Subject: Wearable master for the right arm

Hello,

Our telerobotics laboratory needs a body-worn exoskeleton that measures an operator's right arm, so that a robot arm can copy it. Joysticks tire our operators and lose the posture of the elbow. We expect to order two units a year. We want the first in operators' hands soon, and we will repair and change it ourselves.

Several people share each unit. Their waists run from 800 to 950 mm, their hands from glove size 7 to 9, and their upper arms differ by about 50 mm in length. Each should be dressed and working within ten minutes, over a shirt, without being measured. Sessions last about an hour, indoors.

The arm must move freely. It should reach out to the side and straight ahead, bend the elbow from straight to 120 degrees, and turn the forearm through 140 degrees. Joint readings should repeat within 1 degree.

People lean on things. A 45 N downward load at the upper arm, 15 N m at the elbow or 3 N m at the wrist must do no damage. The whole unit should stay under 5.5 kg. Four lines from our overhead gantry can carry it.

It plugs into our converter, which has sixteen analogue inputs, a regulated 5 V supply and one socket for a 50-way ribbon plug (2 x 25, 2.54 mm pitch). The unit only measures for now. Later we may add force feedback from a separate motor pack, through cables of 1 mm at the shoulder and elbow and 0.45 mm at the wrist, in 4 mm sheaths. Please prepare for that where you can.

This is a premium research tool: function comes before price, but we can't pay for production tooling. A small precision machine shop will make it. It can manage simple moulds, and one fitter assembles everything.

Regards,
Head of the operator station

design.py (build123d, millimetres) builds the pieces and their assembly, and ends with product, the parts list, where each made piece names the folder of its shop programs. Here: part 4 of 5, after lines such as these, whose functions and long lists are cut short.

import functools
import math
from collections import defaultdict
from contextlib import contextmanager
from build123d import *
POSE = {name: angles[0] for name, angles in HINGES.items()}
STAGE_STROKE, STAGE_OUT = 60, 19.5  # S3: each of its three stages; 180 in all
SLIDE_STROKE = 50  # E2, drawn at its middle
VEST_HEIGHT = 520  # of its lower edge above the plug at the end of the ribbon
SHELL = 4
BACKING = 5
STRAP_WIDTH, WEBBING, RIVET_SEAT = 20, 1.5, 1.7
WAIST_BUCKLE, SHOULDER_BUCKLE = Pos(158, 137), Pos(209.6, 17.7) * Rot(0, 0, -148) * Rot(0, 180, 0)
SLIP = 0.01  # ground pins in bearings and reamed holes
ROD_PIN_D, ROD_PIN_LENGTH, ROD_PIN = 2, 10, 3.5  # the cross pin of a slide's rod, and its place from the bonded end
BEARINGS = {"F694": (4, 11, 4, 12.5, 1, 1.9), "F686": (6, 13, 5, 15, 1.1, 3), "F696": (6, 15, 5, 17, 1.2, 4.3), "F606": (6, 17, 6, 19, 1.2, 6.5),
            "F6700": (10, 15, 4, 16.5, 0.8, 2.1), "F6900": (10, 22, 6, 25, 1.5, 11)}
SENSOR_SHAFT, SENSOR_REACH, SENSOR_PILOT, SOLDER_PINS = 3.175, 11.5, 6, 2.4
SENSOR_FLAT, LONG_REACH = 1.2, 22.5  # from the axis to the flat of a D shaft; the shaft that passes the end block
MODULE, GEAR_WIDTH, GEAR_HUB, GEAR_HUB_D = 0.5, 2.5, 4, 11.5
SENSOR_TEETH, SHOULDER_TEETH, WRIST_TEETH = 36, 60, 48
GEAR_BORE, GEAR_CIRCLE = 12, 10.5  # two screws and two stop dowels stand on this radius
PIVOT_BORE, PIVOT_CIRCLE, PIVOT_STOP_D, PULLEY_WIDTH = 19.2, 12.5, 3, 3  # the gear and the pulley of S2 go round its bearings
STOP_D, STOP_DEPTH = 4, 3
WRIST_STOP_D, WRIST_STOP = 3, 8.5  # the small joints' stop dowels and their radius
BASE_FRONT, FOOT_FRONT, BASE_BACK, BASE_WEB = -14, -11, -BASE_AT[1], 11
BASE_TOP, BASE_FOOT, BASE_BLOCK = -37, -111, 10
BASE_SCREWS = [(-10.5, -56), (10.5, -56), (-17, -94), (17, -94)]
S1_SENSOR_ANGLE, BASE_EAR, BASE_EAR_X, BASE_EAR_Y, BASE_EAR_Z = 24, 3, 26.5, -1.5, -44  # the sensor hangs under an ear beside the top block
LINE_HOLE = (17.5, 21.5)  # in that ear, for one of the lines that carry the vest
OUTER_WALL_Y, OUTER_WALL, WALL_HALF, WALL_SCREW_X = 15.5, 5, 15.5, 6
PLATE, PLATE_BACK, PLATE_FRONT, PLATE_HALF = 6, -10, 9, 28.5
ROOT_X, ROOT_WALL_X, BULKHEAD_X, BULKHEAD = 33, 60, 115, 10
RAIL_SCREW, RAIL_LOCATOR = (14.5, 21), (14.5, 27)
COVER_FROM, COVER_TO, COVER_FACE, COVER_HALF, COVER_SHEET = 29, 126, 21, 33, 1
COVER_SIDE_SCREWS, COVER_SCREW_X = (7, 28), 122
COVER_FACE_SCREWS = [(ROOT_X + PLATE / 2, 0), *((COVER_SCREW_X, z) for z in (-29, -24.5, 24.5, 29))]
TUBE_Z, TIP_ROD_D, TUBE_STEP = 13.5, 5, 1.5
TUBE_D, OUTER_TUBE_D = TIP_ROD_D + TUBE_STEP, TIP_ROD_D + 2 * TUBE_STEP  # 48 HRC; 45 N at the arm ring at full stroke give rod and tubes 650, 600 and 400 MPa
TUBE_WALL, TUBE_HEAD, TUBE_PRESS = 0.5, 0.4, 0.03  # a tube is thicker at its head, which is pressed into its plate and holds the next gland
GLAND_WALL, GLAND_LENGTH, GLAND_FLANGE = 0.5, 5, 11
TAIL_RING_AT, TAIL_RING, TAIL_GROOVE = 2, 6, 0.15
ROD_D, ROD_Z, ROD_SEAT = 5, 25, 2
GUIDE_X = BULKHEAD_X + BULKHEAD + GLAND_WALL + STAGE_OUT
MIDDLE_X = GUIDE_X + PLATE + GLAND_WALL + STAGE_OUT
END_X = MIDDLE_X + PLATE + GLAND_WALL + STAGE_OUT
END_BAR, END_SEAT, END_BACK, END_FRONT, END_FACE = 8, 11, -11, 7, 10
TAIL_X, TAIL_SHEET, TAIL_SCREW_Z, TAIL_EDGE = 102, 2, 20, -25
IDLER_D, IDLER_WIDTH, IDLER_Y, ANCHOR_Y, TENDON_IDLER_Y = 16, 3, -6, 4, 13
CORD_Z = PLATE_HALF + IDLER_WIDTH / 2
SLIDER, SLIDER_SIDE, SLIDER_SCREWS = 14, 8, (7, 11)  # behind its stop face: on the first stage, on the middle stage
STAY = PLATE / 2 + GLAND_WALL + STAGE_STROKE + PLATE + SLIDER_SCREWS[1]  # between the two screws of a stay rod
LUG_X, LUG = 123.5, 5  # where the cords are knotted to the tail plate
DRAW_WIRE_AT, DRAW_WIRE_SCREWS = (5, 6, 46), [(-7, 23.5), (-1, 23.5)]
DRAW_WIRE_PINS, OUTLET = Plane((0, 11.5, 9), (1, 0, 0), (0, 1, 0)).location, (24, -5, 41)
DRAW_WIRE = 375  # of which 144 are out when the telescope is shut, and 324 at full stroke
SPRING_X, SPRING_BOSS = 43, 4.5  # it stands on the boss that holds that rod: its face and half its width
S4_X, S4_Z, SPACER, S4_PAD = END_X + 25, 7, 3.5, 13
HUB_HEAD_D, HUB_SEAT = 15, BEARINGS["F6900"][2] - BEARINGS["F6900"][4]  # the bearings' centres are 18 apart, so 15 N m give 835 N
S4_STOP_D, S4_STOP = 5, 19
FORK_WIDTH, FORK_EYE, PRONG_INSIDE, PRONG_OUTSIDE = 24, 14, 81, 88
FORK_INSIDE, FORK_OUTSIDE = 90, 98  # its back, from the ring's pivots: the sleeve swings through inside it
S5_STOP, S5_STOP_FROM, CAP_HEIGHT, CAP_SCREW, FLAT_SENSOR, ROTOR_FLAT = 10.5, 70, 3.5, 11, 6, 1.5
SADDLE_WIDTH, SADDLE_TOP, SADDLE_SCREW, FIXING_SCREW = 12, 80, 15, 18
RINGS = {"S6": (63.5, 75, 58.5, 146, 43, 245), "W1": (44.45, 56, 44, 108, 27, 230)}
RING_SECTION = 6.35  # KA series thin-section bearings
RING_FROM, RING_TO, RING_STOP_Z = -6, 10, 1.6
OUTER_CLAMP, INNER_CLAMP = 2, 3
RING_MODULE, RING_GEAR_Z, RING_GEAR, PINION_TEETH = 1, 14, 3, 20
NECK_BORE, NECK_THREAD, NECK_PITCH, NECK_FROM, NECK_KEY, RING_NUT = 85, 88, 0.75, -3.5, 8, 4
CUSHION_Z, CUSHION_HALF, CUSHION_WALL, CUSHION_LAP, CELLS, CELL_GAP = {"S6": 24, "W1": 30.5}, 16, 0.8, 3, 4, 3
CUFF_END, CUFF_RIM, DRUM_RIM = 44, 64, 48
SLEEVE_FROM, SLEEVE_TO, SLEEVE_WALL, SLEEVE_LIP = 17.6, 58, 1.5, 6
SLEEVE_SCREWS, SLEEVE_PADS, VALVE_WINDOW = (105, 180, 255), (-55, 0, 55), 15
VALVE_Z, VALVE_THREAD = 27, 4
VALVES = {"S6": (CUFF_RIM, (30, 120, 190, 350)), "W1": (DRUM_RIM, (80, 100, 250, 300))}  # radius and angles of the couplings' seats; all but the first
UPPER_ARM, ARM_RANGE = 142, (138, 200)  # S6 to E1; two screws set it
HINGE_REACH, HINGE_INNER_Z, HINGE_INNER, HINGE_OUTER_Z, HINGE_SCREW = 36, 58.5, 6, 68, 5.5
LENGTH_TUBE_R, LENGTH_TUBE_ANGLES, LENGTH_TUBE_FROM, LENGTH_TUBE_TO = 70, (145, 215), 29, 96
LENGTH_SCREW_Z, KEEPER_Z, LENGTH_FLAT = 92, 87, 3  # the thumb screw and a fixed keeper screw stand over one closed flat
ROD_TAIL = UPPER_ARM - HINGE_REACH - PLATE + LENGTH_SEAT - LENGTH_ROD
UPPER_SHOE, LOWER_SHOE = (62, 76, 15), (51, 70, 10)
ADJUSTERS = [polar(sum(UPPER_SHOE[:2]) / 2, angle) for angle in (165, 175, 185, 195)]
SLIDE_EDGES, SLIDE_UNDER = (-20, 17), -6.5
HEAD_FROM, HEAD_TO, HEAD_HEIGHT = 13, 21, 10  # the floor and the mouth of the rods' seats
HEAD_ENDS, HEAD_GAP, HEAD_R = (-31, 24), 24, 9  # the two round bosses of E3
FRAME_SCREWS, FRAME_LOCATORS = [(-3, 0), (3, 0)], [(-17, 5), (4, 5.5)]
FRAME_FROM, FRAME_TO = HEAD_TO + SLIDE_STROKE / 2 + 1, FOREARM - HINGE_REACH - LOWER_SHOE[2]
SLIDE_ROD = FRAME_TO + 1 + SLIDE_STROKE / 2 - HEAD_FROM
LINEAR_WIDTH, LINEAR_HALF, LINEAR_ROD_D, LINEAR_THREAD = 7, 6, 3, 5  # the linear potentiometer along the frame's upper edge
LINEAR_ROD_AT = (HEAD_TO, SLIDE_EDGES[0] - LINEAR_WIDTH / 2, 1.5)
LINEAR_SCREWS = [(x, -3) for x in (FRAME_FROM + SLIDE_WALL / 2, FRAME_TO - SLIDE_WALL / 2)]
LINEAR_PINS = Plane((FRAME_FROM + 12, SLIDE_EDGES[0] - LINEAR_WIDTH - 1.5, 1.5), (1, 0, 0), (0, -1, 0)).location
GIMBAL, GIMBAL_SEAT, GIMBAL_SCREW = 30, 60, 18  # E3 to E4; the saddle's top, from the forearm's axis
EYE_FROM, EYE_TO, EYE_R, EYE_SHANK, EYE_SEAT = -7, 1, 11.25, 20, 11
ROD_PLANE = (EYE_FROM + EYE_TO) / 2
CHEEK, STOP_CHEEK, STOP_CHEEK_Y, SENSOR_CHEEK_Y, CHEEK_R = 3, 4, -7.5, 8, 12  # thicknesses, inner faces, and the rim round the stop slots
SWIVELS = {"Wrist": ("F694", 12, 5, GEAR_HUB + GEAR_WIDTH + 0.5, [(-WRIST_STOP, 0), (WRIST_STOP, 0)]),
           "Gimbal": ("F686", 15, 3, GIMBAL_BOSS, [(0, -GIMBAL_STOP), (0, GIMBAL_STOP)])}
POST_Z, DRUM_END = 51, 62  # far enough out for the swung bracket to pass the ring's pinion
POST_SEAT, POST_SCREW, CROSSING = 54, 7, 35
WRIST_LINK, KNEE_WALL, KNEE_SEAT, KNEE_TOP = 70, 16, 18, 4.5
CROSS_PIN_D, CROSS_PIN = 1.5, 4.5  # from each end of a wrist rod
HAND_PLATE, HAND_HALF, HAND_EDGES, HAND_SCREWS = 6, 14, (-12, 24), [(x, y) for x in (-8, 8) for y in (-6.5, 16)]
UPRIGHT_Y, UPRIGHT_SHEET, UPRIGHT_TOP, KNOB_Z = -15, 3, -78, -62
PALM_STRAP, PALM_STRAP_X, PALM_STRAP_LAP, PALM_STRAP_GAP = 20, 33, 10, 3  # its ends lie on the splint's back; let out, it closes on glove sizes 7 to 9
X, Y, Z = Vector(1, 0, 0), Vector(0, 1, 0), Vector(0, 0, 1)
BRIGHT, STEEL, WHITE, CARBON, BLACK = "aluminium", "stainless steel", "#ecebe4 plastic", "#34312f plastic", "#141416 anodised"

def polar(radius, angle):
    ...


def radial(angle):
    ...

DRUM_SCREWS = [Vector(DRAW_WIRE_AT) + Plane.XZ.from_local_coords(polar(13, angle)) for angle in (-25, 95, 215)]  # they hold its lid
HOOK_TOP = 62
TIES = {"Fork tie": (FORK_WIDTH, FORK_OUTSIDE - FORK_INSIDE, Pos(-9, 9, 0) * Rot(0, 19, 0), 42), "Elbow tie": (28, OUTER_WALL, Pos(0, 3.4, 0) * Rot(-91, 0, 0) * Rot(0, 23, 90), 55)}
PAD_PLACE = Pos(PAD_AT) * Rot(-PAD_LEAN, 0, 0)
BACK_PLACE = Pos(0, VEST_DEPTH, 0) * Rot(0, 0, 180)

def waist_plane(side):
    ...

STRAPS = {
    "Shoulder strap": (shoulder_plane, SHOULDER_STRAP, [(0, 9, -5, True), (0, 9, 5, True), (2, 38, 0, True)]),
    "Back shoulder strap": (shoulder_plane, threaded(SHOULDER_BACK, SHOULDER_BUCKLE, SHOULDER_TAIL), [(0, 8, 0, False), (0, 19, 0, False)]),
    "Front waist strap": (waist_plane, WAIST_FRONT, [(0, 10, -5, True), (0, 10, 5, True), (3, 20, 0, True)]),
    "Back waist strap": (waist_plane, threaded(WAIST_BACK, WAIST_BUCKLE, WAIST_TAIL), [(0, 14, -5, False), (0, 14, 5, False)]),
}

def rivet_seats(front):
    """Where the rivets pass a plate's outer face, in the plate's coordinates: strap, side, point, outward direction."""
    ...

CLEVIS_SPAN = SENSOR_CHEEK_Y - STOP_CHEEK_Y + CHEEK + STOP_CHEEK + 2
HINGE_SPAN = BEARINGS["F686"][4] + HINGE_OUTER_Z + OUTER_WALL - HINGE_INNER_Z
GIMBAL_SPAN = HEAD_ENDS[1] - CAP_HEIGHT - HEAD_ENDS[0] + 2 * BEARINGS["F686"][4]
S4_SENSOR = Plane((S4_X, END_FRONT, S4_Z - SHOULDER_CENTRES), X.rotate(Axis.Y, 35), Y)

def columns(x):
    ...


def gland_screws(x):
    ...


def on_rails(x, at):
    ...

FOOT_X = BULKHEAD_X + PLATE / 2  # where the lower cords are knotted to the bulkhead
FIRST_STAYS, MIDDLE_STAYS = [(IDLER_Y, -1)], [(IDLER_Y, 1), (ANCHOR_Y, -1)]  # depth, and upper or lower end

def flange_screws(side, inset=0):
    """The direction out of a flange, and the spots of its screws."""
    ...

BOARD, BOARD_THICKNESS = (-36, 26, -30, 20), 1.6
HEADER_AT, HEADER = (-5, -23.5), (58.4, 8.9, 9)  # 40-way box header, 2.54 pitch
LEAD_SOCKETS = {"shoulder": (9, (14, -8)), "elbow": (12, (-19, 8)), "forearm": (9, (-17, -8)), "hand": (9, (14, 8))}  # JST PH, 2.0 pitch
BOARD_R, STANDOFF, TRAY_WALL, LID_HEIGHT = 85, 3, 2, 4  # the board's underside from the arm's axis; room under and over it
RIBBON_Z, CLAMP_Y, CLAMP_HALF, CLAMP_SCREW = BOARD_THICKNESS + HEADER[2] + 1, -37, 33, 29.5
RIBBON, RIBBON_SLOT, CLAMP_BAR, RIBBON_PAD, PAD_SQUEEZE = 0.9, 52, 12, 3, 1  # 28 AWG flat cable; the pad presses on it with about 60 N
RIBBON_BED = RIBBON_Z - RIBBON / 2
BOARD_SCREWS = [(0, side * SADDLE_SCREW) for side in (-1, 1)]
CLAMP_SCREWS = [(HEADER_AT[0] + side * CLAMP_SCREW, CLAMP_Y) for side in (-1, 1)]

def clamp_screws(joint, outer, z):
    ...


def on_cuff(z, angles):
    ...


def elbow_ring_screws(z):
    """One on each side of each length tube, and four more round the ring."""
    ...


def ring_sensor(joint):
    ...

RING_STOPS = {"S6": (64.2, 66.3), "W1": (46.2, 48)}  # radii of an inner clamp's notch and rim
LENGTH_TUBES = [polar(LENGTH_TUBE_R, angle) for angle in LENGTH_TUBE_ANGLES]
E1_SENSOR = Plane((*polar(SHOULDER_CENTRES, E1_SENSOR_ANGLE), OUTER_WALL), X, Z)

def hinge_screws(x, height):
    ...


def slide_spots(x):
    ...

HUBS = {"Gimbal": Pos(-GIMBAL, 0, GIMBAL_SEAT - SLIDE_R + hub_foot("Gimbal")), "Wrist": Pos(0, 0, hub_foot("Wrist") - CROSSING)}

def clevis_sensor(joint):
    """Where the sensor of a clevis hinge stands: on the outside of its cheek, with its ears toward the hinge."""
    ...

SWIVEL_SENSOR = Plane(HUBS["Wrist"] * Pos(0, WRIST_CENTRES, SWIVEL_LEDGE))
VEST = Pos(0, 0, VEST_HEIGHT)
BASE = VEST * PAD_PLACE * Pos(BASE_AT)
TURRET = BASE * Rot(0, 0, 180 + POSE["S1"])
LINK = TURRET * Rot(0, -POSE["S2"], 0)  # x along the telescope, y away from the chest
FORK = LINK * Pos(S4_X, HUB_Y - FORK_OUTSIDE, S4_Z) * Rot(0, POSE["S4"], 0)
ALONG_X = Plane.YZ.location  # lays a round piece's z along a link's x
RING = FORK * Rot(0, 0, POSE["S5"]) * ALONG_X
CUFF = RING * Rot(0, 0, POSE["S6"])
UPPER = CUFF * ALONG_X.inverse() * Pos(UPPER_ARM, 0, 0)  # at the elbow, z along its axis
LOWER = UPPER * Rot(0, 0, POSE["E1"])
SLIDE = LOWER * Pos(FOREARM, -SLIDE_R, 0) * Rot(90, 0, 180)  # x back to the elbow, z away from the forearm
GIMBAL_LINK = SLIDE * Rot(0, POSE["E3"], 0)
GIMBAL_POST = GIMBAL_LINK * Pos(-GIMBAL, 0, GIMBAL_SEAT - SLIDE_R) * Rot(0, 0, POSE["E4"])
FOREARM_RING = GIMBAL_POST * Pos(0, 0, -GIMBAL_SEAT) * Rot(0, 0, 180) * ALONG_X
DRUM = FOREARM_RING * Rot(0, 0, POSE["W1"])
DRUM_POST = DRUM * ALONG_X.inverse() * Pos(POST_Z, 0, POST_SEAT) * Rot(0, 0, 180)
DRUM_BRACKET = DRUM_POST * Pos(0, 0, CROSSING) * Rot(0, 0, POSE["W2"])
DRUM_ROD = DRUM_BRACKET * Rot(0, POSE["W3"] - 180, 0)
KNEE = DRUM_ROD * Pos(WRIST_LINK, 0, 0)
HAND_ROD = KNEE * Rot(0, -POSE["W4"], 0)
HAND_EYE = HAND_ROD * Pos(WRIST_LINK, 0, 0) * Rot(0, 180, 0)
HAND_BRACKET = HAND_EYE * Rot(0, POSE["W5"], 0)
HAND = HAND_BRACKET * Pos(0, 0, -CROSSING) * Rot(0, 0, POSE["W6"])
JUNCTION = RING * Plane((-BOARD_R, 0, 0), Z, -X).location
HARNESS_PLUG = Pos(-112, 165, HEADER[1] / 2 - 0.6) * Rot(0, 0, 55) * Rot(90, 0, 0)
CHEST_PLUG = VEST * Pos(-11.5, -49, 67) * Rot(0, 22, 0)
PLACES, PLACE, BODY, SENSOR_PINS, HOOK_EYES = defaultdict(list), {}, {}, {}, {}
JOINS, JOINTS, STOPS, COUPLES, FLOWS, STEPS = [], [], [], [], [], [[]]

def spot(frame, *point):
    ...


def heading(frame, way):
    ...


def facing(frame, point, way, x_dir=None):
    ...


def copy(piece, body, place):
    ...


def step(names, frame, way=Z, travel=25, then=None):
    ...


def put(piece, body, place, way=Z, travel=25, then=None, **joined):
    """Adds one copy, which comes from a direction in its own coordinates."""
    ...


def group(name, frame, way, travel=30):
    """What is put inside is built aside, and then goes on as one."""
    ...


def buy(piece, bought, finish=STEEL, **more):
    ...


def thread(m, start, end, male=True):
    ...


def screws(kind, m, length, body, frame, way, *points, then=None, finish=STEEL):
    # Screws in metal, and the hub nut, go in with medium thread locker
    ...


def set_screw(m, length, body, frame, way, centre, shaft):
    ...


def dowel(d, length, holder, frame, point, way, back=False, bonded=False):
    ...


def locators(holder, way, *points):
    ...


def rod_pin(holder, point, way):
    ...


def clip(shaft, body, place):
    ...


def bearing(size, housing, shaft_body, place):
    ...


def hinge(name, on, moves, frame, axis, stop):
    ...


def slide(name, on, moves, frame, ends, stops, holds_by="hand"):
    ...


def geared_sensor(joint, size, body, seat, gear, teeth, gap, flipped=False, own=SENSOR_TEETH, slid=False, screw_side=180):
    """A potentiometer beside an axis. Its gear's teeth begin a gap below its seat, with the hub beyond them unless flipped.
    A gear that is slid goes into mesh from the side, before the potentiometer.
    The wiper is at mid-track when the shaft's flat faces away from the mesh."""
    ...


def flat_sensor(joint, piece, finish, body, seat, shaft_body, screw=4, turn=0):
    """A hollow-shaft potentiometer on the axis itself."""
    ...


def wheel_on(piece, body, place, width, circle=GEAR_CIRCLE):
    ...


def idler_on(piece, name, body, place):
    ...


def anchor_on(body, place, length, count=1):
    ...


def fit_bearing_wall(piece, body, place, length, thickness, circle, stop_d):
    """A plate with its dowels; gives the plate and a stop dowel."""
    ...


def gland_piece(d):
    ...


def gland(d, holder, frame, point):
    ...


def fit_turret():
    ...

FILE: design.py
def fit_members(piece, d, body, tail, tubes, plate):
    """Two tubes or rods take a gland and a tail ring over their tails, and go into the larger tubes from the front; gives them and a gland."""
    ring = buy(f"Tail ring {d}", f"split guide ring for a {d + TUBE_STEP - 2 * TUBE_WALL} bore, {TAIL_RING} wide, bronze-filled PTFE", "#6b5a48 plastic", material="PTFE", flexible=True)
    members = []
    for point, mouth, tube in zip(columns(tail), columns(PLATE), tubes):
        place = facing(LINK, point, X, Y)
        with group(f"{piece.lower()} {len(members) + 1}", LINK, X, 130):
            members.append(put(piece, body, place))
            bush = put(gland_piece(d), BODY[plate], facing(PLACE[plate], mouth, X), -Z, 130, press=tube)
            put(ring, body, place * Rot(0, 0, 45), -Z, 10, snap=members[-1])
    screws("Cap", 2, 4, BODY[plate], PLACE[plate], X, *gland_screws(PLATE + GLAND_WALL))
    return members, bush


def plate_end(plate, y, side, behind=0):
    """The seat of an idler or anchor on one end of a cross plate, or on the slider behind it."""
    return facing(PLACE[plate], (PLATE / 2 - behind, y, side * PLATE_HALF), Z * side, X)


def fit_stay(plate, y, side):
    put("Stay rod", BODY[plate], facing(PLACE[plate], (PLATE, y, side * ROD_Z), -X, Z * side), Z, 40)
    return plate_end(plate, y, side)


def fit_slider(plate, y, side, screw):
    seat = plate_end(plate, y, side, STAY)
    return put("Slider", BODY[plate], seat * Pos(screw, 0, ROD_Z - PLATE_HALF), -X, SLIDER + 1, then=Z * 20), seat


def fit_end_block(rods):
    with group("end block", LINK, X, 20):
        block = put("End block", "link tip", LINK * Pos(END_X, 0, 0), press=rods)
        bearing("F6900", block, "fork", facing(LINK, (S4_X, END_BACK, S4_Z), -Y))
        put("Hub sleeve", "fork", facing(LINK, (S4_X, END_BACK + HUB_SEAT, S4_Z), Y))
        bearing("F6900", block, "fork", facing(LINK, (S4_X, END_FACE, S4_Z), Y))
    for point in columns(END_SEAT - ROD_PIN):
        rod_pin(block, point, -Y)
    return block


def fit_telescope():
    root, bulkhead, guide, middle = (LINK * Pos(x, 0, 0) for x in (ROOT_X, BULKHEAD_X, GUIDE_X, MIDDLE_X))
    head = facing(LINK, DRAW_WIRE_AT, Y, -X) * Rot(0, 0, 20)
    holes = [thread(6, DRAW_WIRE_AT, Vector(DRAW_WIRE_AT) - Y * 7, False), *(thread(3, at, at - Y * 8.5, False) for at in DRUM_SCREWS),
             *(thread(2.5, (ROOT_X, *at), (ROOT_X - 7, *at), False) for at in DRAW_WIRE_SCREWS)]
    bought = f"draw-wire potentiometer 10k, {DRAW_WIRE} mm of wire at 1 N"
    with group("draw-wire sensor", LINK, Z):
        put(buy("Draw wire drum", bought, "#1759c4 paint", grams=30, threads=holes), "link root", LINK)
        screws("Button", 3, 8, "link root", LINK, Y, *DRUM_SCREWS)
        put(buy("Draw wire head", bought, "#2a2a2c plastic", grams=15, threads=[thread(6, (0, 0, 0), (0, 0, -6))]), "link root", head)
    SENSOR_PINS["S3"] = "link root", head * DRAW_WIRE_PINS
    screws("Cap", 2.5, 12, "link root", root, X, *((PLATE, y, z) for y, z in DRAW_WIRE_SCREWS))
    with group("bulkhead", LINK, X):
        wall = put("Bulkhead", "link root", bulkhead)
        root_glands = [gland(OUTER_TUBE_D, wall, bulkhead, point) for point in columns(BULKHEAD)]
        idler_on("Tendon idler", "tendon idler", "link root", facing(LINK, (COVER_SCREW_X, TENDON_IDLER_Y, 0), Y))
    screws("Cap", 3, 16, "link root", bulkhead, X, *on_rails(BULKHEAD, RAIL_SCREW))
    put("Stage spring", "middle stage", facing(LINK, (SPRING_X, 0, 0), X), Z, 140)
    # The three stages are finished on the bench, and slide in over the spring; one screw, that of the rear lower idler, makes them captive.
    with group("stages", LINK, X, 170):
        first = put("Guide plate", "first stage", guide)
        tubes = [put("Outer tube", "first stage", facing(LINK, point, X), -Z, 10, press=first) for point in columns(STAGE_OUT)]
        tubes, first_gland = fit_members("Stage tube", TUBE_D, "middle stage", 2 * STAGE_OUT, tubes, first)
        second = put("Middle plate", "middle stage", middle, X, press=tubes)
        put("Spring tube", "middle stage", facing(middle, (PLATE - ROD_SEAT, 0, 0), X), -Z, 40, glue=second)
        rods, second_gland = fit_members("Tip rod", TIP_ROD_D, "link tip", 3 * STAGE_OUT, tubes, second)
        block = fit_end_block(rods)
        idler_on("Cord idler", "lower idler", "first stage", fit_stay(first, *FIRST_STAYS[0]))
        anchor_on("first stage", plate_end(first, ANCHOR_Y, 1), 6)
        upper, lower = MIDDLE_STAYS
        idler_on("Cord idler", "upper idler", "middle stage", fit_stay(second, *upper))
        anchor_on("middle stage", fit_stay(second, *lower), 8)
        second_slider, seat = fit_slider(second, *upper, SLIDER_SCREWS[1])
        idler_on("Cord idler", "rear upper idler", "middle stage", seat)
        anchor_on("middle stage", fit_slider(second, *lower, SLIDER_SCREWS[1])[1], 8)
        heads = screws("Cap", 3, 4, "middle stage", middle, -Y, *((PLATE / 2, PLATE_BACK, z) for z in (-TUBE_Z, TUBE_Z)))
    first_slider, seat = fit_slider(first, *FIRST_STAYS[0], SLIDER_SCREWS[0])
    idler_on("Cord idler", "rear lower idler", "first stage", seat)
    travel = [-STAGE_OUT, STAGE_STROKE - STAGE_OUT]
    slide("S3", "link root", "first stage", bulkhead, travel, [[first, root_glands[0]], [first_slider, wall]])
    slide("S3 middle", "first stage", "middle stage", guide, travel, [[second, first_gland], [second_slider, first]])
    slide("S3 tip", "middle stage", "link tip", middle, travel, [[block, second_gland], ["Tail plate-1", heads[0]]])
    # Two pairs of cords, each pulling both ways, make the three stages travel alike.
    COUPLES.extend({"follows": stage, "drive": "S3", "ratio": 1, "cable": True} for stage in ("S3 middle", "S3 tip"))
    return block


def fit_fork(block):
    end, hub_place, face = PLACE[block], facing(FORK, (0, FORK_OUTSIDE, 0), Y, Z), facing(LINK, (S4_X, END_FACE, S4_Z), Y)
    screws("Button", 3, 8, "link tip", end, Y, (END_BAR / 2, END_FACE, 0))
    anchor_on("link tip", end * Pos(END_BAR / 2, ANCHOR_Y, PLATE_HALF), 12, 3)
    put("Tail plate", "link tip", facing(LINK, (TAIL_X, END_BACK, 0), -Y, X))
    screws("Button", 3, 8, "link tip", end, -Y, *((END_BAR / 2, END_BACK - TAIL_SHEET, z) for z in (-TAIL_SCREW_Z, TAIL_SCREW_Z)))
    put("Cover", "link root", LINK, Y, 45)
    screws("Pan", 2, 4, "link root", LINK, Y, *((x, COVER_FACE, z) for x, z in COVER_FACE_SCREWS))
    for side in (-1, 1):
        out, spots = flange_screws(side)
        screws("Pan", 2, 4, "link root", LINK, out, *spots)
    with group("fork", LINK, -Y, 40):
        fork = put("Fork", "fork", FORK)
        pin = dowel(S4_STOP_D, 16, fork, FORK, (0, FORK_INSIDE, S4_STOP), Y)
        put("Fork hub", "fork", hub_place, -Z, 50)
        put("Hub spacer", "fork", hub_place, Z, 40)
        gear = wheel_on("Shoulder gear", "fork", hub_place, GEAR_WIDTH)
    put(buy("Hub nut", "ISO4035 M10x0.75"), "fork", face * Pos(0, 0, BEARINGS["F6900"][4]))
    geared_sensor("S4", "Long", "link tip", LINK * S4_SENSOR.location, gear, SHOULDER_TEETH, LONG_REACH - GEAR_WIDTH, flipped=True, slid=True, screw_side=200)
    hinge("S4", "link tip", "fork", face, Z, [pin, block])


def fit_ring(joint, prefix, turning, fixed, moving, outer_body, inner_body):
    """A ring joint: housing, thin-section bearing, turning ring, cushion, two clamp rings, stop and sensor."""
    seat, _, _, teeth, _, _ = RINGS[joint]
    bought = f"four-point thin-section ball bearing {2 * seat:g} x {2 * (seat + RING_SECTION):g} x {RING_SECTION}"
    housing = put(f"{prefix} ring housing", outer_body, fixed)
    step([copy(buy(f"{prefix} bearing outer ring", bought, grams=round(0.9 * seat)), outer_body, fixed),
          copy(buy(f"{prefix} bearing inner ring", bought, grams=round(0.8 * seat)), inner_body, fixed)], fixed)
    put(f"{prefix} outer clamp", outer_body, fixed * Pos(0, 0, RING_TO))
    screws("Pan", 2, 6, outer_body, fixed, Z, *clamp_screws(joint, True, RING_TO + OUTER_CLAMP))
    ring = put(turning, inner_body, moving)
    clamp_z = RING_TO - RING_SECTION - INNER_CLAMP
    clamp = put(f"{prefix} inner clamp", inner_body, moving * Pos(0, 0, clamp_z), -Z)
    if joint == "S6":
        screws("Pan", 2, 8, inner_body, moving, -Z, *clamp_screws(joint, False, clamp_z))
    else:
        put("Ring nut", inner_body, moving * Pos(0, 0, clamp_z - RING_NUT), -Z)
    pin = dowel(2, 10, housing, fixed, (RING_STOPS[joint][0] + 0.3, 0, RING_STOP_Z), X, bonded=True)
    half = put(f"{prefix} cushion half", inner_body, facing(moving, (0, 0, CUSHION_Z[joint]), -Z, X), -Z, 60, glue=ring)
    put(f"{prefix} cushion half", inner_body, moving * Pos(0, 0, CUSHION_Z[joint]), Z, 40, glue=[ring, half])
    geared_sensor(joint, "Multiturn", outer_body, fixed * ring_sensor(joint).location, ring, teeth, RING_GEAR_Z - RING_TO, own=PINION_TEETH)
    hinge(joint, outer_body, inner_body, fixed, Z, [pin, clamp])


def fit_couplings(joint, body, moving):
    coupling = buy("Air coupling", "inflation coupling M5 with check valve and push-to-vent button, thread coated with sealant", "brass", threads=[thread(5, (0, 0, 0), (0, 0, -VALVE_THREAD))])
    valve, angles = VALVES[joint]
    for out in map(radial, angles):
        put(coupling, body, facing(moving, out * valve + Z * VALVE_Z, out, Z))
        FLOWS.append({"of": "air", "bar": 0.05, "in": spot(moving, *(out * (valve + 11) + Z * VALVE_Z)), "out": spot(moving, *(out * (RINGS[joint][2] - 3) + Z * VALVE_Z)), "bore": 1.5})


def fit_junction():
    put("Board mount", "arm ring", JUNCTION)
    with group("junction board", JUNCTION, Z):
        board = put("Junction board", "arm ring", JUNCTION)
        sockets = {"Ribbon plug": put(buy("Ribbon header", "box header 2 x 20, 2.54 pitch", "black plastic", grams=5), "arm ring", JUNCTION * Pos(*HEADER_AT, BOARD_THICKNESS), solder=board)}
        for name, (ways, at) in LEAD_SOCKETS.items():
            sockets[name] = put(buy(f"Lead socket {ways}", f"JST PH socket B{ways}B-PH-K", WHITE, grams=1), "arm ring", JUNCTION * Pos(*at, BOARD_THICKNESS), solder=board)
    put("Board cover", "arm ring", JUNCTION * Pos(0, 0, BOARD_THICKNESS))
    screws("Cap", 2.5, 22, "arm ring", JUNCTION, Z, *((x, y, BOARD_THICKNESS + LID_HEIGHT) for x, y in BOARD_SCREWS))
    put(buy("Ribbon plug", "IDC ribbon plug 2 x 20, keyed", RIBBON_BLUE, grams=5), "arm ring", PLACE[sockets["Ribbon plug"]], press=sockets["Ribbon plug"])
    for name, (ways, _) in LEAD_SOCKETS.items():
        put(buy(f"Lead plug {ways}", f"JST PH plug PHR-{ways}", WHITE, grams=1), "arm ring", PLACE[sockets[name]], press=sockets[name])
    bar = JUNCTION * Pos(0, 0, RIBBON_BED)
    with group("ribbon clamp", bar, Z):
        clamp = put("Ribbon clamp", "arm ring", bar)
        put("Ribbon pad", "arm ring", bar * Pos(HEADER_AT[0], CLAMP_Y, RIBBON), -Z, glue=clamp)
    step([copy(buy("Clamp screw", "TAPPING 2.9x19"), "arm ring", bar * Pos(x, y, CLAMP_BAR)) for x, y in CLAMP_SCREWS], bar)


RIBBON_BLUE = "#5f93cc plastic"


def fit_upper_arm():
    with group("upper-arm ring", FORK, -Y, 120):
        fit_ring("S6", "Arm", "Arm cuff", RING, CUFF, "arm ring", "upper arm")
        ring = put("Elbow ring", "upper arm", CUFF * Pos(0, 0, CUFF_END))
        screws("Pan", 2, 10, "upper arm", CUFF, Z, *elbow_ring_screws(CUFF_END + PLATE))
        put("Arm sleeve", "upper arm", CUFF, Z, 45)
        screws("Sunk", 2, 12, "upper arm", CUFF, Z, *on_cuff(SLEEVE_TO, SLEEVE_SCREWS), finish="blackened steel")
        fit_couplings("S6", "upper arm", CUFF)
        for turn in (180, 0):
            plate = put("Fixing plate", "arm ring", RING * Rot(0, 0, turn), Y)
            screws("Sunk", 2.5, 12, "arm ring", PLACE[plate], Y, (FIXING_SCREW, SADDLE_TOP, 0), (-FIXING_SCREW, SADDLE_TOP, 0))
    for side, piece in ((-1, "Fork sensor pin"), (1, "Fork pin")):
        bearing("F686", "Fork-1", "arm ring", facing(FORK, (0, 0, side * PRONG_OUTSIDE), Z * side))
        put(piece, "arm ring", facing(FORK, (0, 0, side * (PRONG_OUTSIDE + BEARINGS["F686"][4])), Z * -side, X), -Z)
        set_screw(3, 3, "arm ring", RING, -Z, (0, side * (SADDLE_TOP - 2.5), 0), 6 - SLIP)
    pins = [dowel(STOP_D, 16, plate, RING, (side * S5_STOP, S5_STOP_FROM, 0), Y, bonded=True) for side in (-1, 1)]
    lower, upper = (PLACE[put("Fork cap", "fork", facing(FORK, (0, 0, side * PRONG_OUTSIDE), Z * side, X))] * Pos(0, 0, CAP_HEIGHT) for side in (-1, 1))
    screws("Pan", 2, 8, "fork", upper, Z, (CAP_SCREW, 0, 0), (-CAP_SCREW, 0, 0))
    flat_sensor("S5", "Flat sensor", "#2a2a2c plastic", "fork", lower, "arm ring", 10)
    hinge("S5", "fork", "arm ring", FORK, Z, [pins[0], "Fork-1"])
    fit_junction()
    return [put("Length tube", "upper arm", CUFF * Rot(0, 0, angle) * Pos(LENGTH_TUBE_R, 0, 0), Z, 30, glue=ring) for angle in LENGTH_TUBE_ANGLES]


def fit_elbow(tubes):
    shoe = UPPER * Pos(-HINGE_REACH - PLATE, 0, 0)
    adjuster = buy("Sheath adjuster", "hollow cable adjuster M6 with lock ring, for 4 mm sheath", BRIGHT, grams=2, threads=[thread(6, (0, 0, 0), (0, 0, -6))])
    thumb_screw = buy("Length screw", "star thumb screw M3 x 6", grams=3, threads=[thread(3, (0, 0, 0), (0, 0, -6))])
    rods, keepers = [], []
    # The bonds of both tubes and both rods cure with the rods in the tubes, which lines them up.
    for tube in tubes:
        rods.append(put("Length rod", "elbow frame", PLACE[tube] * Pos(0, 0, ROD_TAIL), Z, 70))
        keepers += screws("Set", 3, 5, "upper arm", PLACE[tube], X, (LENGTH_FLAT + 0.1 + 5, 0, KEEPER_Z))
        put(thumb_screw, "upper arm", facing(PLACE[tube], (LENGTH_FLAT + 6, 0, LENGTH_SCREW_Z), X))
    with group("elbow", UPPER, X, 20):
        upper = put("Upper horseshoe", "elbow frame", shoe, glue=rods)
        for y, z in ADJUSTERS:
            put(adjuster, "elbow frame", facing(shoe, (0, y, z), -X))
        for side, piece, wheel in ((1, "Elbow outer plate", "Tendon pulley"), (-1, "Elbow sensor plate", "Shoulder gear")):
            with group(f"hinge with {wheel.lower()}", UPPER, X):
                inner = facing(LOWER, (0, 0, side * HINGE_INNER_Z), Z * side, X)
                wall, stop = fit_bearing_wall("Elbow inner plate", "elbow", inner, HINGE_REACH, HINGE_INNER, GEAR_CIRCLE, STOP_D)
                bearing("F686", wall, "elbow frame", facing(inner, (0, 0, 0), -Z))
                gear = wheel_on(wheel, "elbow", inner * Pos(0, 0, HINGE_INNER), PULLEY_WIDTH if wheel == "Tendon pulley" else GEAR_WIDTH)
                plate = put(piece, "elbow frame", facing(UPPER, (0, 0, side * HINGE_OUTER_Z), Z * side, X))
                pin = put("Elbow pin", "elbow frame", inner * Pos(0, 0, -BEARINGS["F686"][4]), -Z)
                clip(6, "elbow frame", PLACE[pin] * Pos(0, 0, HINGE_SPAN))
                locators(plate, -X, (-HINGE_REACH, 0, OUTER_WALL / 2))
                if wheel == "Shoulder gear":
                    geared_sensor("E1", "Small", "elbow frame", PLACE[plate] * E1_SENSOR.location, gear, SHOULDER_TEETH, OUTER_WALL + 0.5)
        screws("Cap", 2.5, 12, "elbow frame", shoe, -X, *hinge_screws(0, HINGE_OUTER_Z + OUTER_WALL / 2))
        lower = put("Lower horseshoe", "elbow", LOWER * Pos(HINGE_REACH, 0, 0), X)
        screws("Cap", 3, 16, "elbow", PLACE[lower], X, *hinge_screws(LOWER_SHOE[2], HINGE_INNER_Z + HINGE_INNER / 2))
    screws("Button", 3, 10, "elbow frame", shoe, X, *((UPPER_SHOE[2], y, z) for y, z in LENGTH_TUBES))
    slide("arm length", "upper arm", "elbow frame", CUFF * Pos(*LENGTH_TUBES[0], LENGTH_TUBE_TO) * ALONG_X.inverse(), [end - UPPER_ARM for end in ARM_RANGE],
          [[upper, tubes[0]], [rods[0], keepers[0]]], holds_by=["Length screw-1", rods[0]])
    hinge("E1", "elbow frame", "elbow", UPPER, Z, [stop, plate])
    with group("forearm slide", SLIDE, -X, 40):
        frame = put("Slide frame", "elbow", SLIDE)
        bushes = [put("Slide bush", "elbow", facing(SLIDE, point, way), -Z, press=frame) for x, way in ((FRAME_FROM, X), (FRAME_TO, -X)) for point in slide_spots(x)]
        locators(frame, X, *((FRAME_TO, y, z) for y, z in FRAME_LOCATORS))
        with group("slide head", SLIDE, -X, 105):
            head = put("Slide head", "slide", SLIDE)
            bearing("F686", head, "gimbal", facing(SLIDE, (0, HEAD_ENDS[0], 0), -Y))
            bearing("F686", head, "gimbal", facing(SLIDE, (0, HEAD_ENDS[1] - CAP_HEIGHT, 0), Y))
            for x, y, z in slide_spots(HEAD_FROM):
                put("Slide rod", "slide", facing(SLIDE, (x, y, z), X, -Y), glue=head)
                rod_pin(head, (x + ROD_PIN, y, z), Z)
        ends = screws("Button", 4, 6, "slide", SLIDE, X, *slide_spots(HEAD_FROM + SLIDE_ROD))
        fit_linear_sensor()
    screws("Cap", 3, 16, "elbow", SLIDE, X, *((FRAME_TO + LOWER_SHOE[2], y, z) for y, z in FRAME_SCREWS))
    slide("E2", "elbow", "slide", SLIDE * Pos((FRAME_FROM + FRAME_TO) / 2, 0, 0) * Rot(0, 0, 180), [-SLIDE_STROKE / 2, SLIDE_STROKE / 2], [[head, bushes[0]], [ends[0], bushes[2]]])


def fit_linear_sensor():
    """Its rod screws into the slide head; its case is then lined up on the rod and screwed to the frame."""
    bought = f"linear potentiometer 10k, conductive plastic, {SLIDE_STROKE + 5} mm of travel, rod M{LINEAR_ROD_D}"
    case = copy(buy("Linear sensor", bought, "#1c1c1e plastic", grams=9), "elbow", SLIDE)
    rod_piece = buy("Linear sensor rod", bought, grams=4, threads=[thread(LINEAR_ROD_D, (0, 0, 0), (0, 0, -LINEAR_THREAD))])
    step([case, copy(rod_piece, "slide", facing(SLIDE, LINEAR_ROD_AT, X))], SLIDE, X, LINEAR_THREAD + 2, then=-Y * 20)
    screws("Pan", 2, 10, "elbow", SLIDE, -Y, *((x, SLIDE_EDGES[0] - LINEAR_WIDTH, z) for x, z in LINEAR_SCREWS))
    SENSOR_PINS["E2"] = "elbow", SLIDE * LINEAR_PINS


def fit_clevis(clevis, tongue, opening):
    """Pins a tongue into a clevis, which is open toward a direction; gives a stop dowel and its gear."""
    frame, turned, body = PLACE[clevis], PLACE[tongue], BODY[tongue]
    near, far = STOP_CHEEK_Y - STOP_CHEEK, SENSOR_CHEEK_Y + CHEEK
    gear = copy("Wrist pulley gear", body, facing(turned, (0, EYE_TO, 0), Y, X))
    step([gear], frame, opening, 30)
    bearing("F694", clevis, body, facing(frame, (0, near, 0), -Y))
    bearing("F694", clevis, body, facing(frame, (0, far, 0), Y))
    pin = put("Clevis pin", body, facing(frame, (0, far + 1, 0), -Y), -Z, 28)
    clip(4, body, PLACE[pin] * Pos(0, 0, CLEVIS_SPAN))
    set_screw(3, 6, body, turned, -Z, (0, ROD_PLANE, 0), 4 - SLIP)
    # The dowels' bond cures with the joint held on a stop, so that both bear.
    stops = [dowel(WRIST_STOP_D, 16, tongue, turned, (side * WRIST_STOP, near + 0.5, 0), Y, back=True, bonded=True) for side in (1, -1)]
    return stops[0], gear


def sense_clevis(joint, clevis, gear):
    geared_sensor(joint, "Wrist", BODY[clevis], PLACE[clevis] * clevis_sensor(joint).location, gear, WRIST_TEETH, CHEEK + 0.5, slid=True)


def fit_post(kind, host, frame):
    """The fixed half of a swivel: its post and its stop dowels."""
    _, _, grip, _, dowels = SWIVELS[kind]
    put(f"{kind} post", BODY[host], frame * Pos(0, 0, -grip), -Z, 30, press=host)
    length, depth = {"Wrist": (16, 5.8), "Gimbal": (8, 4)}[kind]
    return [dowel(WRIST_STOP_D, length, host, frame, (x, y, -depth), Z) for x, y in dowels][0]


def fit_swivel_gear(body, frame, length):
    """The pulley with its two screws, and the gear."""
    put("Swivel pulley", body, frame)
    screws("Sunk", 2.5, length, body, frame, Z, (0, POST_SCREW, GEAR_HUB), (0, -POST_SCREW, GEAR_HUB))
    return put("Swivel gear", body, frame * Pos(0, 0, GEAR_HUB))


def cross_pin(holder, x):
    put(buy("Cross pin", f"coiled spring pin {CROSS_PIN_D} x 8, ISO 8748", grams=0.1), BODY[holder], PLACE[holder] * Pos(x, ROD_PLANE, -4), Z, 12, press=holder)


def hub_bearings(hub, kind, post_body):
    (size, length, *_), place = SWIVELS[kind], PLACE[hub] * HUBS[kind]
    bearing(size, hub, post_body, facing(place, (0, 0, 0), -Z))
    bearing(size, hub, post_body, place * Pos(0, 0, length))


def post_clip(hub, kind, body, turn=0):
    size, length, *_ = SWIVELS[kind]
    clip(BEARINGS[size][0], body, PLACE[hub] * HUBS[kind] * Pos(0, 0, length + BEARINGS[size][4]) * Rot(0, 0, turn))


def close_swivel(joint, hub, gear):
    post_clip(hub, "Wrist", BODY[gear])
    geared_sensor(joint, "Wrist", BODY[hub], PLACE[hub] * SWIVEL_SENSOR.location, gear, WRIST_TEETH, SENSOR_REACH - GEAR_WIDTH, flipped=True, slid=True)


def fit_saddle(prefix, body, place, frame):
    with group(f"{prefix.lower()} saddle", frame, Z):
        return fit_post(prefix, put(f"{prefix} saddle", body, place), frame)


def fit_forearm():
    with group("gimbal link", SLIDE, -X):
        link = put("Gimbal link", "gimbal", GIMBAL_LINK)
        hub_bearings(link, "Gimbal", "forearm ring")
    seat = facing(SLIDE, (0, HEAD_ENDS[1], 0), Y, X)
    with group("gimbal pin", seat, Z, 62):
        pin = put("Gimbal pin", "gimbal", facing(seat, (0, 0, BEARINGS["F686"][4] - CAP_HEIGHT), -Z, X))
        clip(6, "gimbal", PLACE[pin] * Rot(180, 0, 0))
    clip(6, "gimbal", PLACE[pin] * Pos(0, 0, GIMBAL_SPAN))
    set_screw(3, 6, "gimbal", GIMBAL_LINK, -Z, (0, 0, 0), 6 - SLIP)
    flat_sensor("E3", "Gimbal sensor", BRIGHT, "slide", seat, "gimbal")
    hinge("E3", "slide", "gimbal", SLIDE, Y, [link, "Slide head-1"])
    with group("forearm ring", GIMBAL_POST, -Z, 24):
        fit_ring("W1", "Forearm", "Forearm drum", FOREARM_RING, DRUM, "forearm ring", "drum")
        fit_couplings("W1", "drum", DRUM)
        stop = fit_saddle("Gimbal", "forearm ring", FOREARM_RING, GIMBAL_POST)
        screws("Sunk", 2.5, 12, "forearm ring", GIMBAL_POST, Z, (0, GIMBAL_SCREW, 0), (0, -GIMBAL_SCREW, 0))
    post_clip(link, "Gimbal", "forearm ring", 90)
    flat_sensor("E4", "Gimbal sensor", BRIGHT, "gimbal", GIMBAL_LINK * HUBS["Gimbal"] * Pos(0, 0, SWIVELS["Gimbal"][1] + CAP_HEIGHT), "forearm ring", turn=POSE["E4"])
    hinge("E4", "gimbal", "forearm ring", GIMBAL_POST, Z, [stop, link])

def fit_wrist():
    stop = fit_saddle("Wrist", "drum", DRUM * Pos(0, 0, POST_Z), DRUM_POST)
    gear = fit_swivel_gear("drum", DRUM_POST, 14)
    with group("drum bracket", DRUM_POST, Z):
        bracket = put("Drum bracket", "drum bracket", DRUM_BRACKET)
        hub_bearings(bracket, "Wrist", "drum")
    hinge("W2", "drum", "drum bracket", DRUM_POST, Z, [stop, bracket])
    with group("drum rod", DRUM_ROD, X, 40):
        tongue = put("Rod eye", "drum rod", DRUM_ROD)
        bar = put("Drum rod", "drum rod", facing(DRUM_ROD, (EYE_SEAT, ROD_PLANE, 0), X, Z), glue=tongue)
        knee = put("Knee", "drum rod", KNEE, X, glue=bar)
        cross_pin(tongue, EYE_SEAT + CROSS_PIN)
        cross_pin(knee, -KNEE_SEAT - CROSS_PIN)
    stop, wheel = fit_clevis(bracket, tongue, Z)
    close_swivel("W2", bracket, gear)
    sense_clevis("W3", bracket, wheel)
    hinge("W3", "drum bracket", "drum rod", DRUM_BRACKET, Y, [stop, bracket])
    with group("hand rod", KNEE, X):
        tongue = put("Rod eye", "hand rod", HAND_ROD)
        bar = put("Hand rod", "hand rod", facing(HAND_ROD, (EYE_SEAT, ROD_PLANE, 0), X, Z), glue=tongue)
        last = put("Rod eye", "hand rod", HAND_EYE, -X, glue=bar)
        for end in (tongue, last):
            cross_pin(end, EYE_SEAT + CROSS_PIN)
    stop, wheel = fit_clevis(knee, tongue, X)
    sense_clevis("W4", knee, wheel)
    hinge("W4", "drum rod", "hand rod", KNEE, -Y, [stop, knee])
    with group("hand bracket", HAND_BRACKET, -X, 35):
        bracket = put("Hand bracket", "hand bracket", HAND_BRACKET)
        hub_bearings(bracket, "Wrist", "hand")
    stop, wheel = fit_clevis(bracket, last, -X)
    hinge("W5", "hand rod", "hand bracket", HAND_EYE, Y, [stop, bracket])
    with group("hand plate", HAND, -Z, 20):
        stop = fit_post("Wrist", put("Hand plate", "hand", HAND), HAND)
        gear = fit_swivel_gear("hand", HAND, 8)
    close_swivel("W6", bracket, gear)
    sense_clevis("W5", bracket, wheel)
    hinge("W6", "hand bracket", "hand", HAND, Z, [stop, bracket])
    put("Glove upright", "hand", HAND, -Z)
    screws("Sunk", 3, 8, "hand", HAND, -Z, *((x, y, -HAND_PLATE - UPRIGHT_SHEET) for x, y in HAND_SCREWS))
    with group("glove", HAND, Y):
        glove = put("Glove", "hand", HAND)
        put(buy("Glove insert", "INSERT M4x5", "brass"), "hand", facing(HAND, (0, UPRIGHT_Y, KNOB_Z), -Y), press=glove)  # knurled and set with heat
        put("Palm strap", "hand", HAND * Pos(PALM_STRAP_X, 0, 0) * ALONG_X, Z, 30, glue=glove)
    put(buy("Glove knob", "aluminium star knob 26 with stud M4 x 8", BRIGHT, grams=10, threads=[thread(4, (0, 0, 0), (0, 0, -8))]), "hand", facing(HAND, (0, UPRIGHT_Y - UPRIGHT_SHEET, KNOB_Z), -Y))


def fit_vest():
    rivet = buy("Strap rivet", "blind rivet ISO 15977 4 x 10", BRIGHT, grams=0.6, set=True)
    buckle = buy("Buckle", "side-release buckle with ladder lock, for 20 mm webbing", "black plastic", grams=9)
    with group("vest", BASE, Y, 15):
        plates = {True: put("Front plate", "vest", VEST)}
        put("Backing plate", "vest", facing(VEST * PAD_PLACE, (0, SHELL + BACKING, 0), -Y, X), -Z, glue=plates[True])
        put("Chest liner", "vest", VEST, Y, glue=plates[True])
        put("Loop patch", "vest", VEST, -Y, glue=plates[True])
        buckles = {}
        for name, (plane, _, _) in STRAPS.items():
            for side in (1, -1):
                place, waist = VEST * plane(side).location, plane is waist_plane
                if (plane, side) not in buckles:
                    webbing = put(name, "vest", place, -Y if waist else Y, 40)
                    buckles[plane, side] = put(buckle, "vest", place * (WAIST_BUCKLE if waist else SHOULDER_BUCKLE), Y, 8, sew=webbing)
                else:
                    webbing = copy(name, "vest", place)
                    STEPS[-1].append({"put": [webbing], "in_place": "threaded"})  # its own pull pinches its tail under the buckle's lip
                    if False not in plates:
                        plates[False] = put("Back plate", "vest", VEST * BACK_PLACE, -Z, 20)
                        put("Back liner", "vest", VEST * BACK_PLACE, Y, glue=plates[False])
                for front, plate in plates.items():
                    for _, _, point, outward in (seat for seat in rivet_seats(front) if seat[:2] == (name, side)):
                        put(rivet, "vest", facing(PLACE[plate], point + outward * RIVET_SEAT, outward), stake=plate)
    screws("Button", 3, 20, "vest", BASE, -Y, *((x, BASE_BACK - BASE_WEB, z) for x, z in BASE_SCREWS))
    plug = put(buy("Chest plug", "D-sub plug DE-9, solder cups", "brass", grams=6), "vest", CHEST_PLUG, -Y)
    put(buy("Chest socket", "D-sub socket DE-9 for ribbon cable", "#3f86dc plastic", grams=7), "vest", CHEST_PLUG, -Z, press=plug)  # plugged
    put(buy("Harness plug", "IDC ribbon plug 2 x 25, keyed", RIBBON_BLUE, grams=6), "vest", HARNESS_PLUG, Y)


def fit_hooks():
    for name, bar, place in (("Fork tie", "Fork-1", FORK * Pos(0, (FORK_INSIDE + FORK_OUTSIDE) / 2, 52)),
                             ("Elbow tie", "Elbow outer plate-1", UPPER * Pos(-29, 0, HINGE_OUTER_Z + OUTER_WALL / 2) * ALONG_X)):
        tie = copy(buy(name, "double-loop nylon cable tie", "#cfd0cc plastic", grams=2), BODY[bar], place)
        loop = place * TIES[name][2] * Pos(0, 0, TIES[name][3] - 3.1)
        along = heading(loop, X)
        hook = copy(buy("Snap hook", "swivel snap hook with ring", grams=4), BODY[bar], Plane(loop.position, (*along[:2], 0), Z).location)
        STEPS[-1].extend([{"put": [tie], "in_place": "tied"}, {"put": [hook], "in_place": "opened"}])
        JOINS.extend([[tie, bar, "tie"], [hook, tie, "linked"]])
        HOOK_EYES[BODY[bar]] = PLACE[hook] * Pos(0, 0, HOOK_TOP)


def set_gear_senses():
    """A sensor's gear turns against the joint's, as seen from the link that carries the sensor."""
    joints = {joint["name"]: joint for joint in JOINTS}
    for couple in COUPLES:
        follower, drive = joints[couple["follows"]], joints[couple["drive"]]
        if drive["type"] == "hinge":
            couple["ratio"] *= round(Vector(follower["axis"]).dot(Vector(drive["axis"]))) * (-1 if follower["on"] == drive["on"] else 1)


def tree(body="vest"):
    """The joints from the chest outward."""
    return [later for joint in JOINTS if joint["on"] == body for later in (joint, *tree(joint["moves"]))]


def fit_all():
    fit_turret()
    fit_fork(fit_telescope())
    fit_elbow(fit_upper_arm())
    fit_forearm()
    fit_wrist()
    fit_vest()
    fit_hooks()
    set_gear_senses()


# ================================================================ leads, ribbons, cords and lines
FRAMES = {"vest": VEST, "turret": TURRET, "link root": LINK, "first stage": LINK, "middle stage": LINK, "link tip": LINK, "fork": FORK, "arm ring": RING, "upper arm": CUFF,
          "elbow frame": UPPER, "elbow": LOWER, "slide": SLIDE, "gimbal": GIMBAL_LINK, "forearm ring": FOREARM_RING, "drum": DRUM,
          "drum bracket": DRUM_BRACKET, "drum rod": KNEE, "hand rod": HAND_ROD, "hand bracket": HAND_BRACKET}
WIRE, TWIST, STATION = 1.1, 8, 13  # AWG 26; degrees a mm; mm between the points of a lead. Shrink sleeves on the pins are left off
WIRE_COLOURS = ("#c8321e plastic", "#ddd5c8 plastic", "#4a2a20 plastic")  # 5 V, wiper, ground
RIBBON_PITCH, CORD, OVERHEAD = 1.27, 0.8, VEST_HEIGHT + 740
# The bundles are laced to the links at these points, and on the link tip where the loop round S4 begins. From one to the next they hang free.
ON_BASE, ON_FORK, ON_BRACKET = ("vest", 8, -41, 121), ("fork", -16, 30, 82), ("drum bracket", 17, 33, -12)
ON_FOREARM, ON_UPPER_ARM, ON_TRAY = ("elbow", 52, -46, -56), ("elbow frame", -40, -36, -85), ("arm ring", -89, 0, 36)
S5_AXIS = ("fork", 0, 0, 94)  # the leads cross S5 on its axis, where they only twist
# Service loops. Round S4: 200 long, for 160 at the worst stop. From wrist to elbow, over W2, W1, E4, E3 and E2: 370 for 335.
# From elbow to board, over the arm's length setting and S6
FORK_LOOP = [("link tip", 231, 27, -14), ("link tip", 242, 8, -4), ("link tip", 243, 0, 14), ("link tip", 237, 12, 30), ("link tip", 225, 18, 36), ("link tip", 226, 6, 54), ("fork", -19, 78, 65)]
WRIST_LOOP = [("drum bracket", 48, 30, 12), ("drum", -40, 135, 0), ("drum", -16, 172, 20), ("forearm ring", -145, 37, 10), ("forearm ring", -90, 26, -48),
              ("gimbal", 40, 55, -44), ("slide", 78, 50, -18)]
ARM_LOOP = [("upper arm", -64, -120, 95), ("arm ring", -92, -122, 58), ("arm ring", -125, -88, 32), ("arm ring", -130, -50, 52), ("arm ring", -96, -26, 44)]
# A harness: its trunk, as points on the bodies that it passes, and for each sensor the trunk point that it joins and its way there.
CHEST_TRUNK = [("vest", 16, -50, 185), ("vest", 15, -52, 150), ON_BASE, ("vest", 1, -47, 96)]
CHEST_HARNESS = (CHEST_TRUNK,
                 {"S3": (CHEST_TRUNK[0], [("link root", 8, 18, 66), ("link root", -3, 20, 65), ("link root", -15, 19, 44), ("turret", -30, 44, 24), ("turret", -38, 26, 0)]),
                  "S2": (CHEST_TRUNK[0], [("turret", -24, 46, -7), ("turret", -24, 36, -19)]),
                  "S1": (ON_BASE, [("vest", 3, -40, 145), ("vest", 9, -44, 135)])})
SHOULDER_HARNESS = ([S5_AXIS, ("arm ring", -23, 91, -4), ("arm ring", -48, 74, 10), ("arm ring", -80, 42, 32), ON_TRAY, ("arm ring", -98, -16, 28), ("arm ring", -108, -6, 16)],
                    {"S4": (S5_AXIS, [*FORK_LOOP, ON_FORK, ("fork", -15, 18, 92), ("fork", -5, 9, 94)])})
RING_TRUNK = [("arm ring", -70, -58, 24), ("arm ring", -84, -30, 35), ON_TRAY, ("arm ring", -97, 20, 28), ("arm ring", -107, 16, 17)]
RING_HARNESS = (RING_TRUNK, {"S6": (RING_TRUNK[0], [("arm ring", -44, -75, -24), ("arm ring", -62, -69, -10)]),
                             "S5": (RING_TRUNK[0], [("fork", 0, -6, -105), ("arm ring", -32, -99, 2), ("arm ring", -58, -78, 6)])})
AT_HAND, AT_KNEE = ("hand bracket", 1, 38, 17), ("drum rod", -15, 40, 6)
ARM_HARNESS = ([AT_HAND, ("hand rod", 33, 39, 0), AT_KNEE, ("drum rod", -15, 56, -28), ("drum bracket", 8, 70, 19), ("drum bracket", 4, 50, 0), ON_BRACKET, *WRIST_LOOP, ON_FOREARM,
                ("elbow", 42, -35, -78), ("elbow", 18, -17, -96), ("elbow frame", -14, -24, -104), ON_UPPER_ARM, *ARM_LOOP, ON_TRAY, ("arm ring", -100, 14, 30), ("arm ring", -112, 4, 14)],
               {"W6": (AT_HAND, [("hand bracket", 0, 25, 8)]),
                "W5": (AT_HAND, [("hand bracket", -18, 35, 5)]),
                "W4": (AT_KNEE, [("drum rod", -2, 35, -13), ("drum rod", 16, 26, 12), ("drum rod", 18, 11, 28), ("drum rod", 3, 9, 44), ("drum rod", -12, 23, 29)]),
                "W3": (ON_BRACKET, [("drum bracket", 17, 38, 4), ("drum bracket", 9, 44, -2)]),
                "W2": (ON_BRACKET, [("drum bracket", 0, 28, 5), ("drum bracket", 4, 40, -2)]),
                "W1": (ON_FOREARM, [("forearm ring", -48, -48, -21), ("forearm ring", -67, -30, -26), ("forearm ring", -92, 0, -22), *WRIST_LOOP[-3:]]),
                "E3": (ON_FOREARM, [("slide", 3, 40, -10), ("slide", 16, 39, -29), ("slide", 36, 51, -38), WRIST_LOOP[-1]]),
                "E4": (ON_FOREARM, [("gimbal", -26, 8, 36), ("gimbal", -12, 26, 20), ("slide", 15, 40, 9), ("slide", 45, 54, -8), WRIST_LOOP[-1]]),
                "E2": (ON_FOREARM, [("elbow", 97, -63, 34), ("elbow", 72, -72, 18), ("elbow", 58, -80, -6), ("elbow", 58, -85, -29), ("elbow", 63, -81, -47), ("elbow", 66, -62, -56)]),
                "E1": (ON_UPPER_ARM, [("elbow frame", -19, -23, -98), ("elbow frame", -28, -27, -94)])})
# Three contacts a sensor, in this order along each socket and along the ribbons.
CHEST_CHANNELS = ("S1", "S2", "S3")
CHANNELS = {"forearm": ("W1", "W2", "W3"), "elbow": ("E1", "E2", "E3", "E4"), "hand": ("W4", "W5", "W6"), "shoulder": ("S4", "S5", "S6")}
# Middle lines of the ribbons between their plugs, and the heading of their width at each point.
WIDE_RIBBON = [(("arm ring", -122, -90, 3), 48), (("vest", -250, 45, -15), 42), (("vest", -220, 60, -129), 40), (("vest", -199, 85, -267), 55), (("vest", -171, 115, -381), 55)]
NARROW_RIBBON = [(("vest", -37, -38, 9), 55), (("vest", -57, -30, -34), 75), (("vest", -133, 10, -94), 110), (("vest", -186, 58, -140), 60), (("vest", -182, 104, -267), 55),
                 (("vest", -152, 141, -377), 55)]
# Loops of lacing cord that take the bundles' pull off the solder pins: body, frame, and the corners of the loop
LACINGS = [("vest", BASE, [(34, 12.5, -94), (18, 12.5, -97.5), (13.5, 12.5, -94), (18, 12.5, -90.5)]),
           ("link tip", LINK, [(235, 27, -12), (227, 18, -26), (215, 17, -24), (214, 17, -11), (225, 18, -7)]),
           ("fork", FORK, [(-20, 30, 80), (-13, 30, 89), (13, 30, 89), (13, 30, 80)]),
           ("arm ring", RING, [(-79, 0, 33.5), (-94, 0, 31), (-94, 0, 41), (-79, 0, 38.5)]),
           ("elbow frame", UPPER * Rot(247, 0, 0), [(-41, 98, 0), (-46, 90, 0), (-42, 61, 0), (-27, 61, 0), (-26, 77, 0), (-34, 95, 0)]),
           ("elbow", LOWER * Rot(231, 0, 0), [(57, 77, 0), (57, 67, 0), (46, 50, 0), (36, 50, 0), (36, 71, 0)]),
           ("drum bracket", DRUM_BRACKET, [(22, 32, -12), (16, 38, -12), (-3, 29, -12), (-8.5, 21, -12), (-3, 13, -12), (5, 14, -12)])]
# The two lines that carry the vest: from overhead and under a shoulder strap; then on the base, to a screw and to the hole in its ear.
VEST_LINES = [([(-234, 20, 740), (-98, 78.5, 395), (-84, 68.5, 379), (-66, 57, 366), (-56, 35, 318), (-49, 17, 262)], [(-19, 21, -28), (-16, 13, -50), (-13, 12, -56)]),
              ([(164, 20, 740), (97, 83, 401), (88, 72, 384), (77, 64, 376), (52, 41, 335), (32, 23, 284), (12, 6, 234)], [(*LINE_HOLE, BASE_TOP), (*LINE_HOLE, BASE_EAR_Z)])]


def smooth(nodes, first, last):
    """Body, point and direction at each node, which is a body with a place or with coordinates in its frame."""
    points = [where[0].position if len(where) == 1 else (FRAMES[body] * Pos(*where)).position for body, *where in nodes]
    chords = [(b - a).normalized() for a, b in zip(points, points[1:])]
    ways = [first or chords[0], *((a + b).normalized() for a, b in zip(chords, chords[1:])), last or chords[-1]]
    return [(node[0], point, way) for node, point, way in zip(nodes, points, ways)]


def twisted(nodes, first=None, last=None):
    """Cross-sections along a twisted bundle: node number, body, plane. Between two bodies it hangs free."""
    line, sections, across, before = smooth(nodes, first, last), [], Vector(1, 2, 3), None
    for number, ((body, a, u), (next_body, b, v)) in enumerate(zip(line, line[1:] + line[-1:])):
        span = (b - a).length
        count = max(round(span / STATION), 1)
        for t in [k / count for k in range(count) if body == next_body or abs(k / count - 0.5) > 0.18]:
            point = a * (1 + 2 * t) * (1 - t)**2 + b * (3 - 2 * t) * t**2 + (u * (1 - t) - v * t) * span * t * (1 - t)
            way = (b - a) * (6 * t * (1 - t) / span) + u * (1 - t) * (1 - 3 * t) + v * t * (3 * t - 2) if t else u
            turn = min(TWIST * (point - before).length, 125) if sections else 0
            across, before = way.cross(across).cross(way).normalized().rotate(Axis((0, 0, 0), way), turn), point
            sections.append((number, body if t < 0.5 else next_body, Plane(point, across, way)))
    return sections


def through(body, point, way):
    return [body, [round(v, 2) for v in point], [round(v, 3) for v in way.normalized()]]


def on(body, place, way=Z):
    return through(body, place.position, Vector(heading(place, way)))


def strand(sections, radius, angle):
    return [on(body, plane.location * Rot(0, 0, angle) * Pos(radius, 0, 0), Z + Y * radius * math.radians(TWIST) / 2) for _, body, plane in sections]


def contact(joint, core):
    """Where one lead of a sensor ends: a solder cup of the chest plug, or a crimp contact in a plug on the junction board."""
    if joint in CHEST_CHANNELS:
        cup = 3 * CHEST_CHANNELS.index(joint) + core
        return on("vest", CHEST_PLUG * Pos(1.385 * (cup - 4), -1.42 if cup % 2 else 1.42, 9), -Z)
    name = next(name for name in CHANNELS if joint in CHANNELS[name])
    ways, (x, y) = LEAD_SOCKETS[name]
    return on("arm ring", JUNCTION * Pos(x + 2 * (3 * CHANNELS[name].index(joint) + core) - ways + 1, y, BOARD_THICKNESS + 8), -Z)


def leads(nodes, sensors):
    trunk = twisted(nodes)
    for count, (joint, (meets, way_there)) in enumerate(sensors.items()):
        body, pins = SENSOR_PINS[joint]
        shared = [section for section in trunk if section[0] >= nodes.index(meets)]
        tail = twisted([(body, pins), *way_there, meets], Plane(pins).z_dir, shared[0][2].z_dir)[1:-1]
        for core, colour in enumerate(WIRE_COLOURS):
            slot = 3 * count + core
            yield {"d": WIRE, "finish": colour, "through": [on(body, pins * Pos(*polar(SOLDER_PINS, 120 * core), 0.9)), *strand(tail, 0.7 * WIRE, 120 * core),
                                                            *strand(shared, 0.6 * WIRE * math.sqrt(slot + 0.7), 137.5 * slot), contact(joint, core)]}


def ribbon(ways, body, start, straight, route, offset):
    """Conductors side by side, from a plug whose -z they leave along to their share of the harness plug."""
    end = HARNESS_PLUG * Pos(offset, HEADER[1] / 2 - 0.6, HEADER[2])
    line = smooth([(body, start), *((body, start * Pos(0, 0, -straight - run)) for run in (0, 7)), *(node for node, _ in route), ("vest", end)], -Plane(start).z_dir, -Z)
    widths = [*[Plane(start).x_dir] * 3, *(radial(angle) for _, angle in route), Plane(end).x_dir]
    for core in range(ways):
        aside = RIBBON_PITCH * (core - (ways - 1) / 2)
        yield {"d": RIBBON, "finish": RIBBON_BLUE,
               "through": [through(body, point + way.cross(width).cross(way).normalized() * aside, way) for (body, point, way), width in zip(line, widths)]}


def round_idler(body, x, side, way):
    """Half a turn round an idler, from its front strand to its back strand; way is +1 for a stage's outer idler and -1 for its rear one."""
    wrap, z = (IDLER_D + CORD) / 2 - 1, side * CORD_Z
    return [(body, (x, IDLER_Y + wrap, z), X * way), (body, (x + way * wrap, IDLER_Y, z), -Y), (body, (x, IDLER_Y - wrap, z), X * -way)]


def cords():
    """On each of the first two stages, one cord draws the next stage out and another draws it in. Last, the draw wire."""
    guide, middle, tied, knot = GUIDE_X + PLATE / 2, MIDDLE_X + PLATE / 2, ANCHOR_Y - 2.7, END_BACK - TAIL_SHEET - CORD / 2
    foot, lug = (FOOT_X, knot, -CORD_Z), (LUG_X, knot, CORD_Z)
    for route in ([("middle stage", (middle - STAY, tied, -CORD_Z), X), *round_idler("first stage", guide, -1, 1), ("link root", foot, -X)],
                  [("middle stage", (middle, tied, -CORD_Z), -X), *round_idler("first stage", guide - STAY, -1, -1), ("link root", foot, X)],
                  [("first stage", (guide, tied, CORD_Z), X), *round_idler("middle stage", middle, 1, 1), ("link tip", lug, -X)],
                  [("first stage", (guide, tied, CORD_Z), -X), *round_idler("middle stage", middle - STAY, 1, -1), ("link tip", lug, X)]):
        yield {"d": CORD, "finish": "#b9a58c fabric", "through": [on(body, LINK * Pos(point), way) for body, point, way in route]}
    anchor = Vector(END_X + END_BAR / 2, tied, CORD_Z + 2 * IDLER_WIDTH)
    yield {"d": 0.45, "finish": STEEL, "through": [on(body, LINK * Pos(point), anchor - OUTLET) for body, point in (("link root", OUTLET), ("link tip", anchor))]}
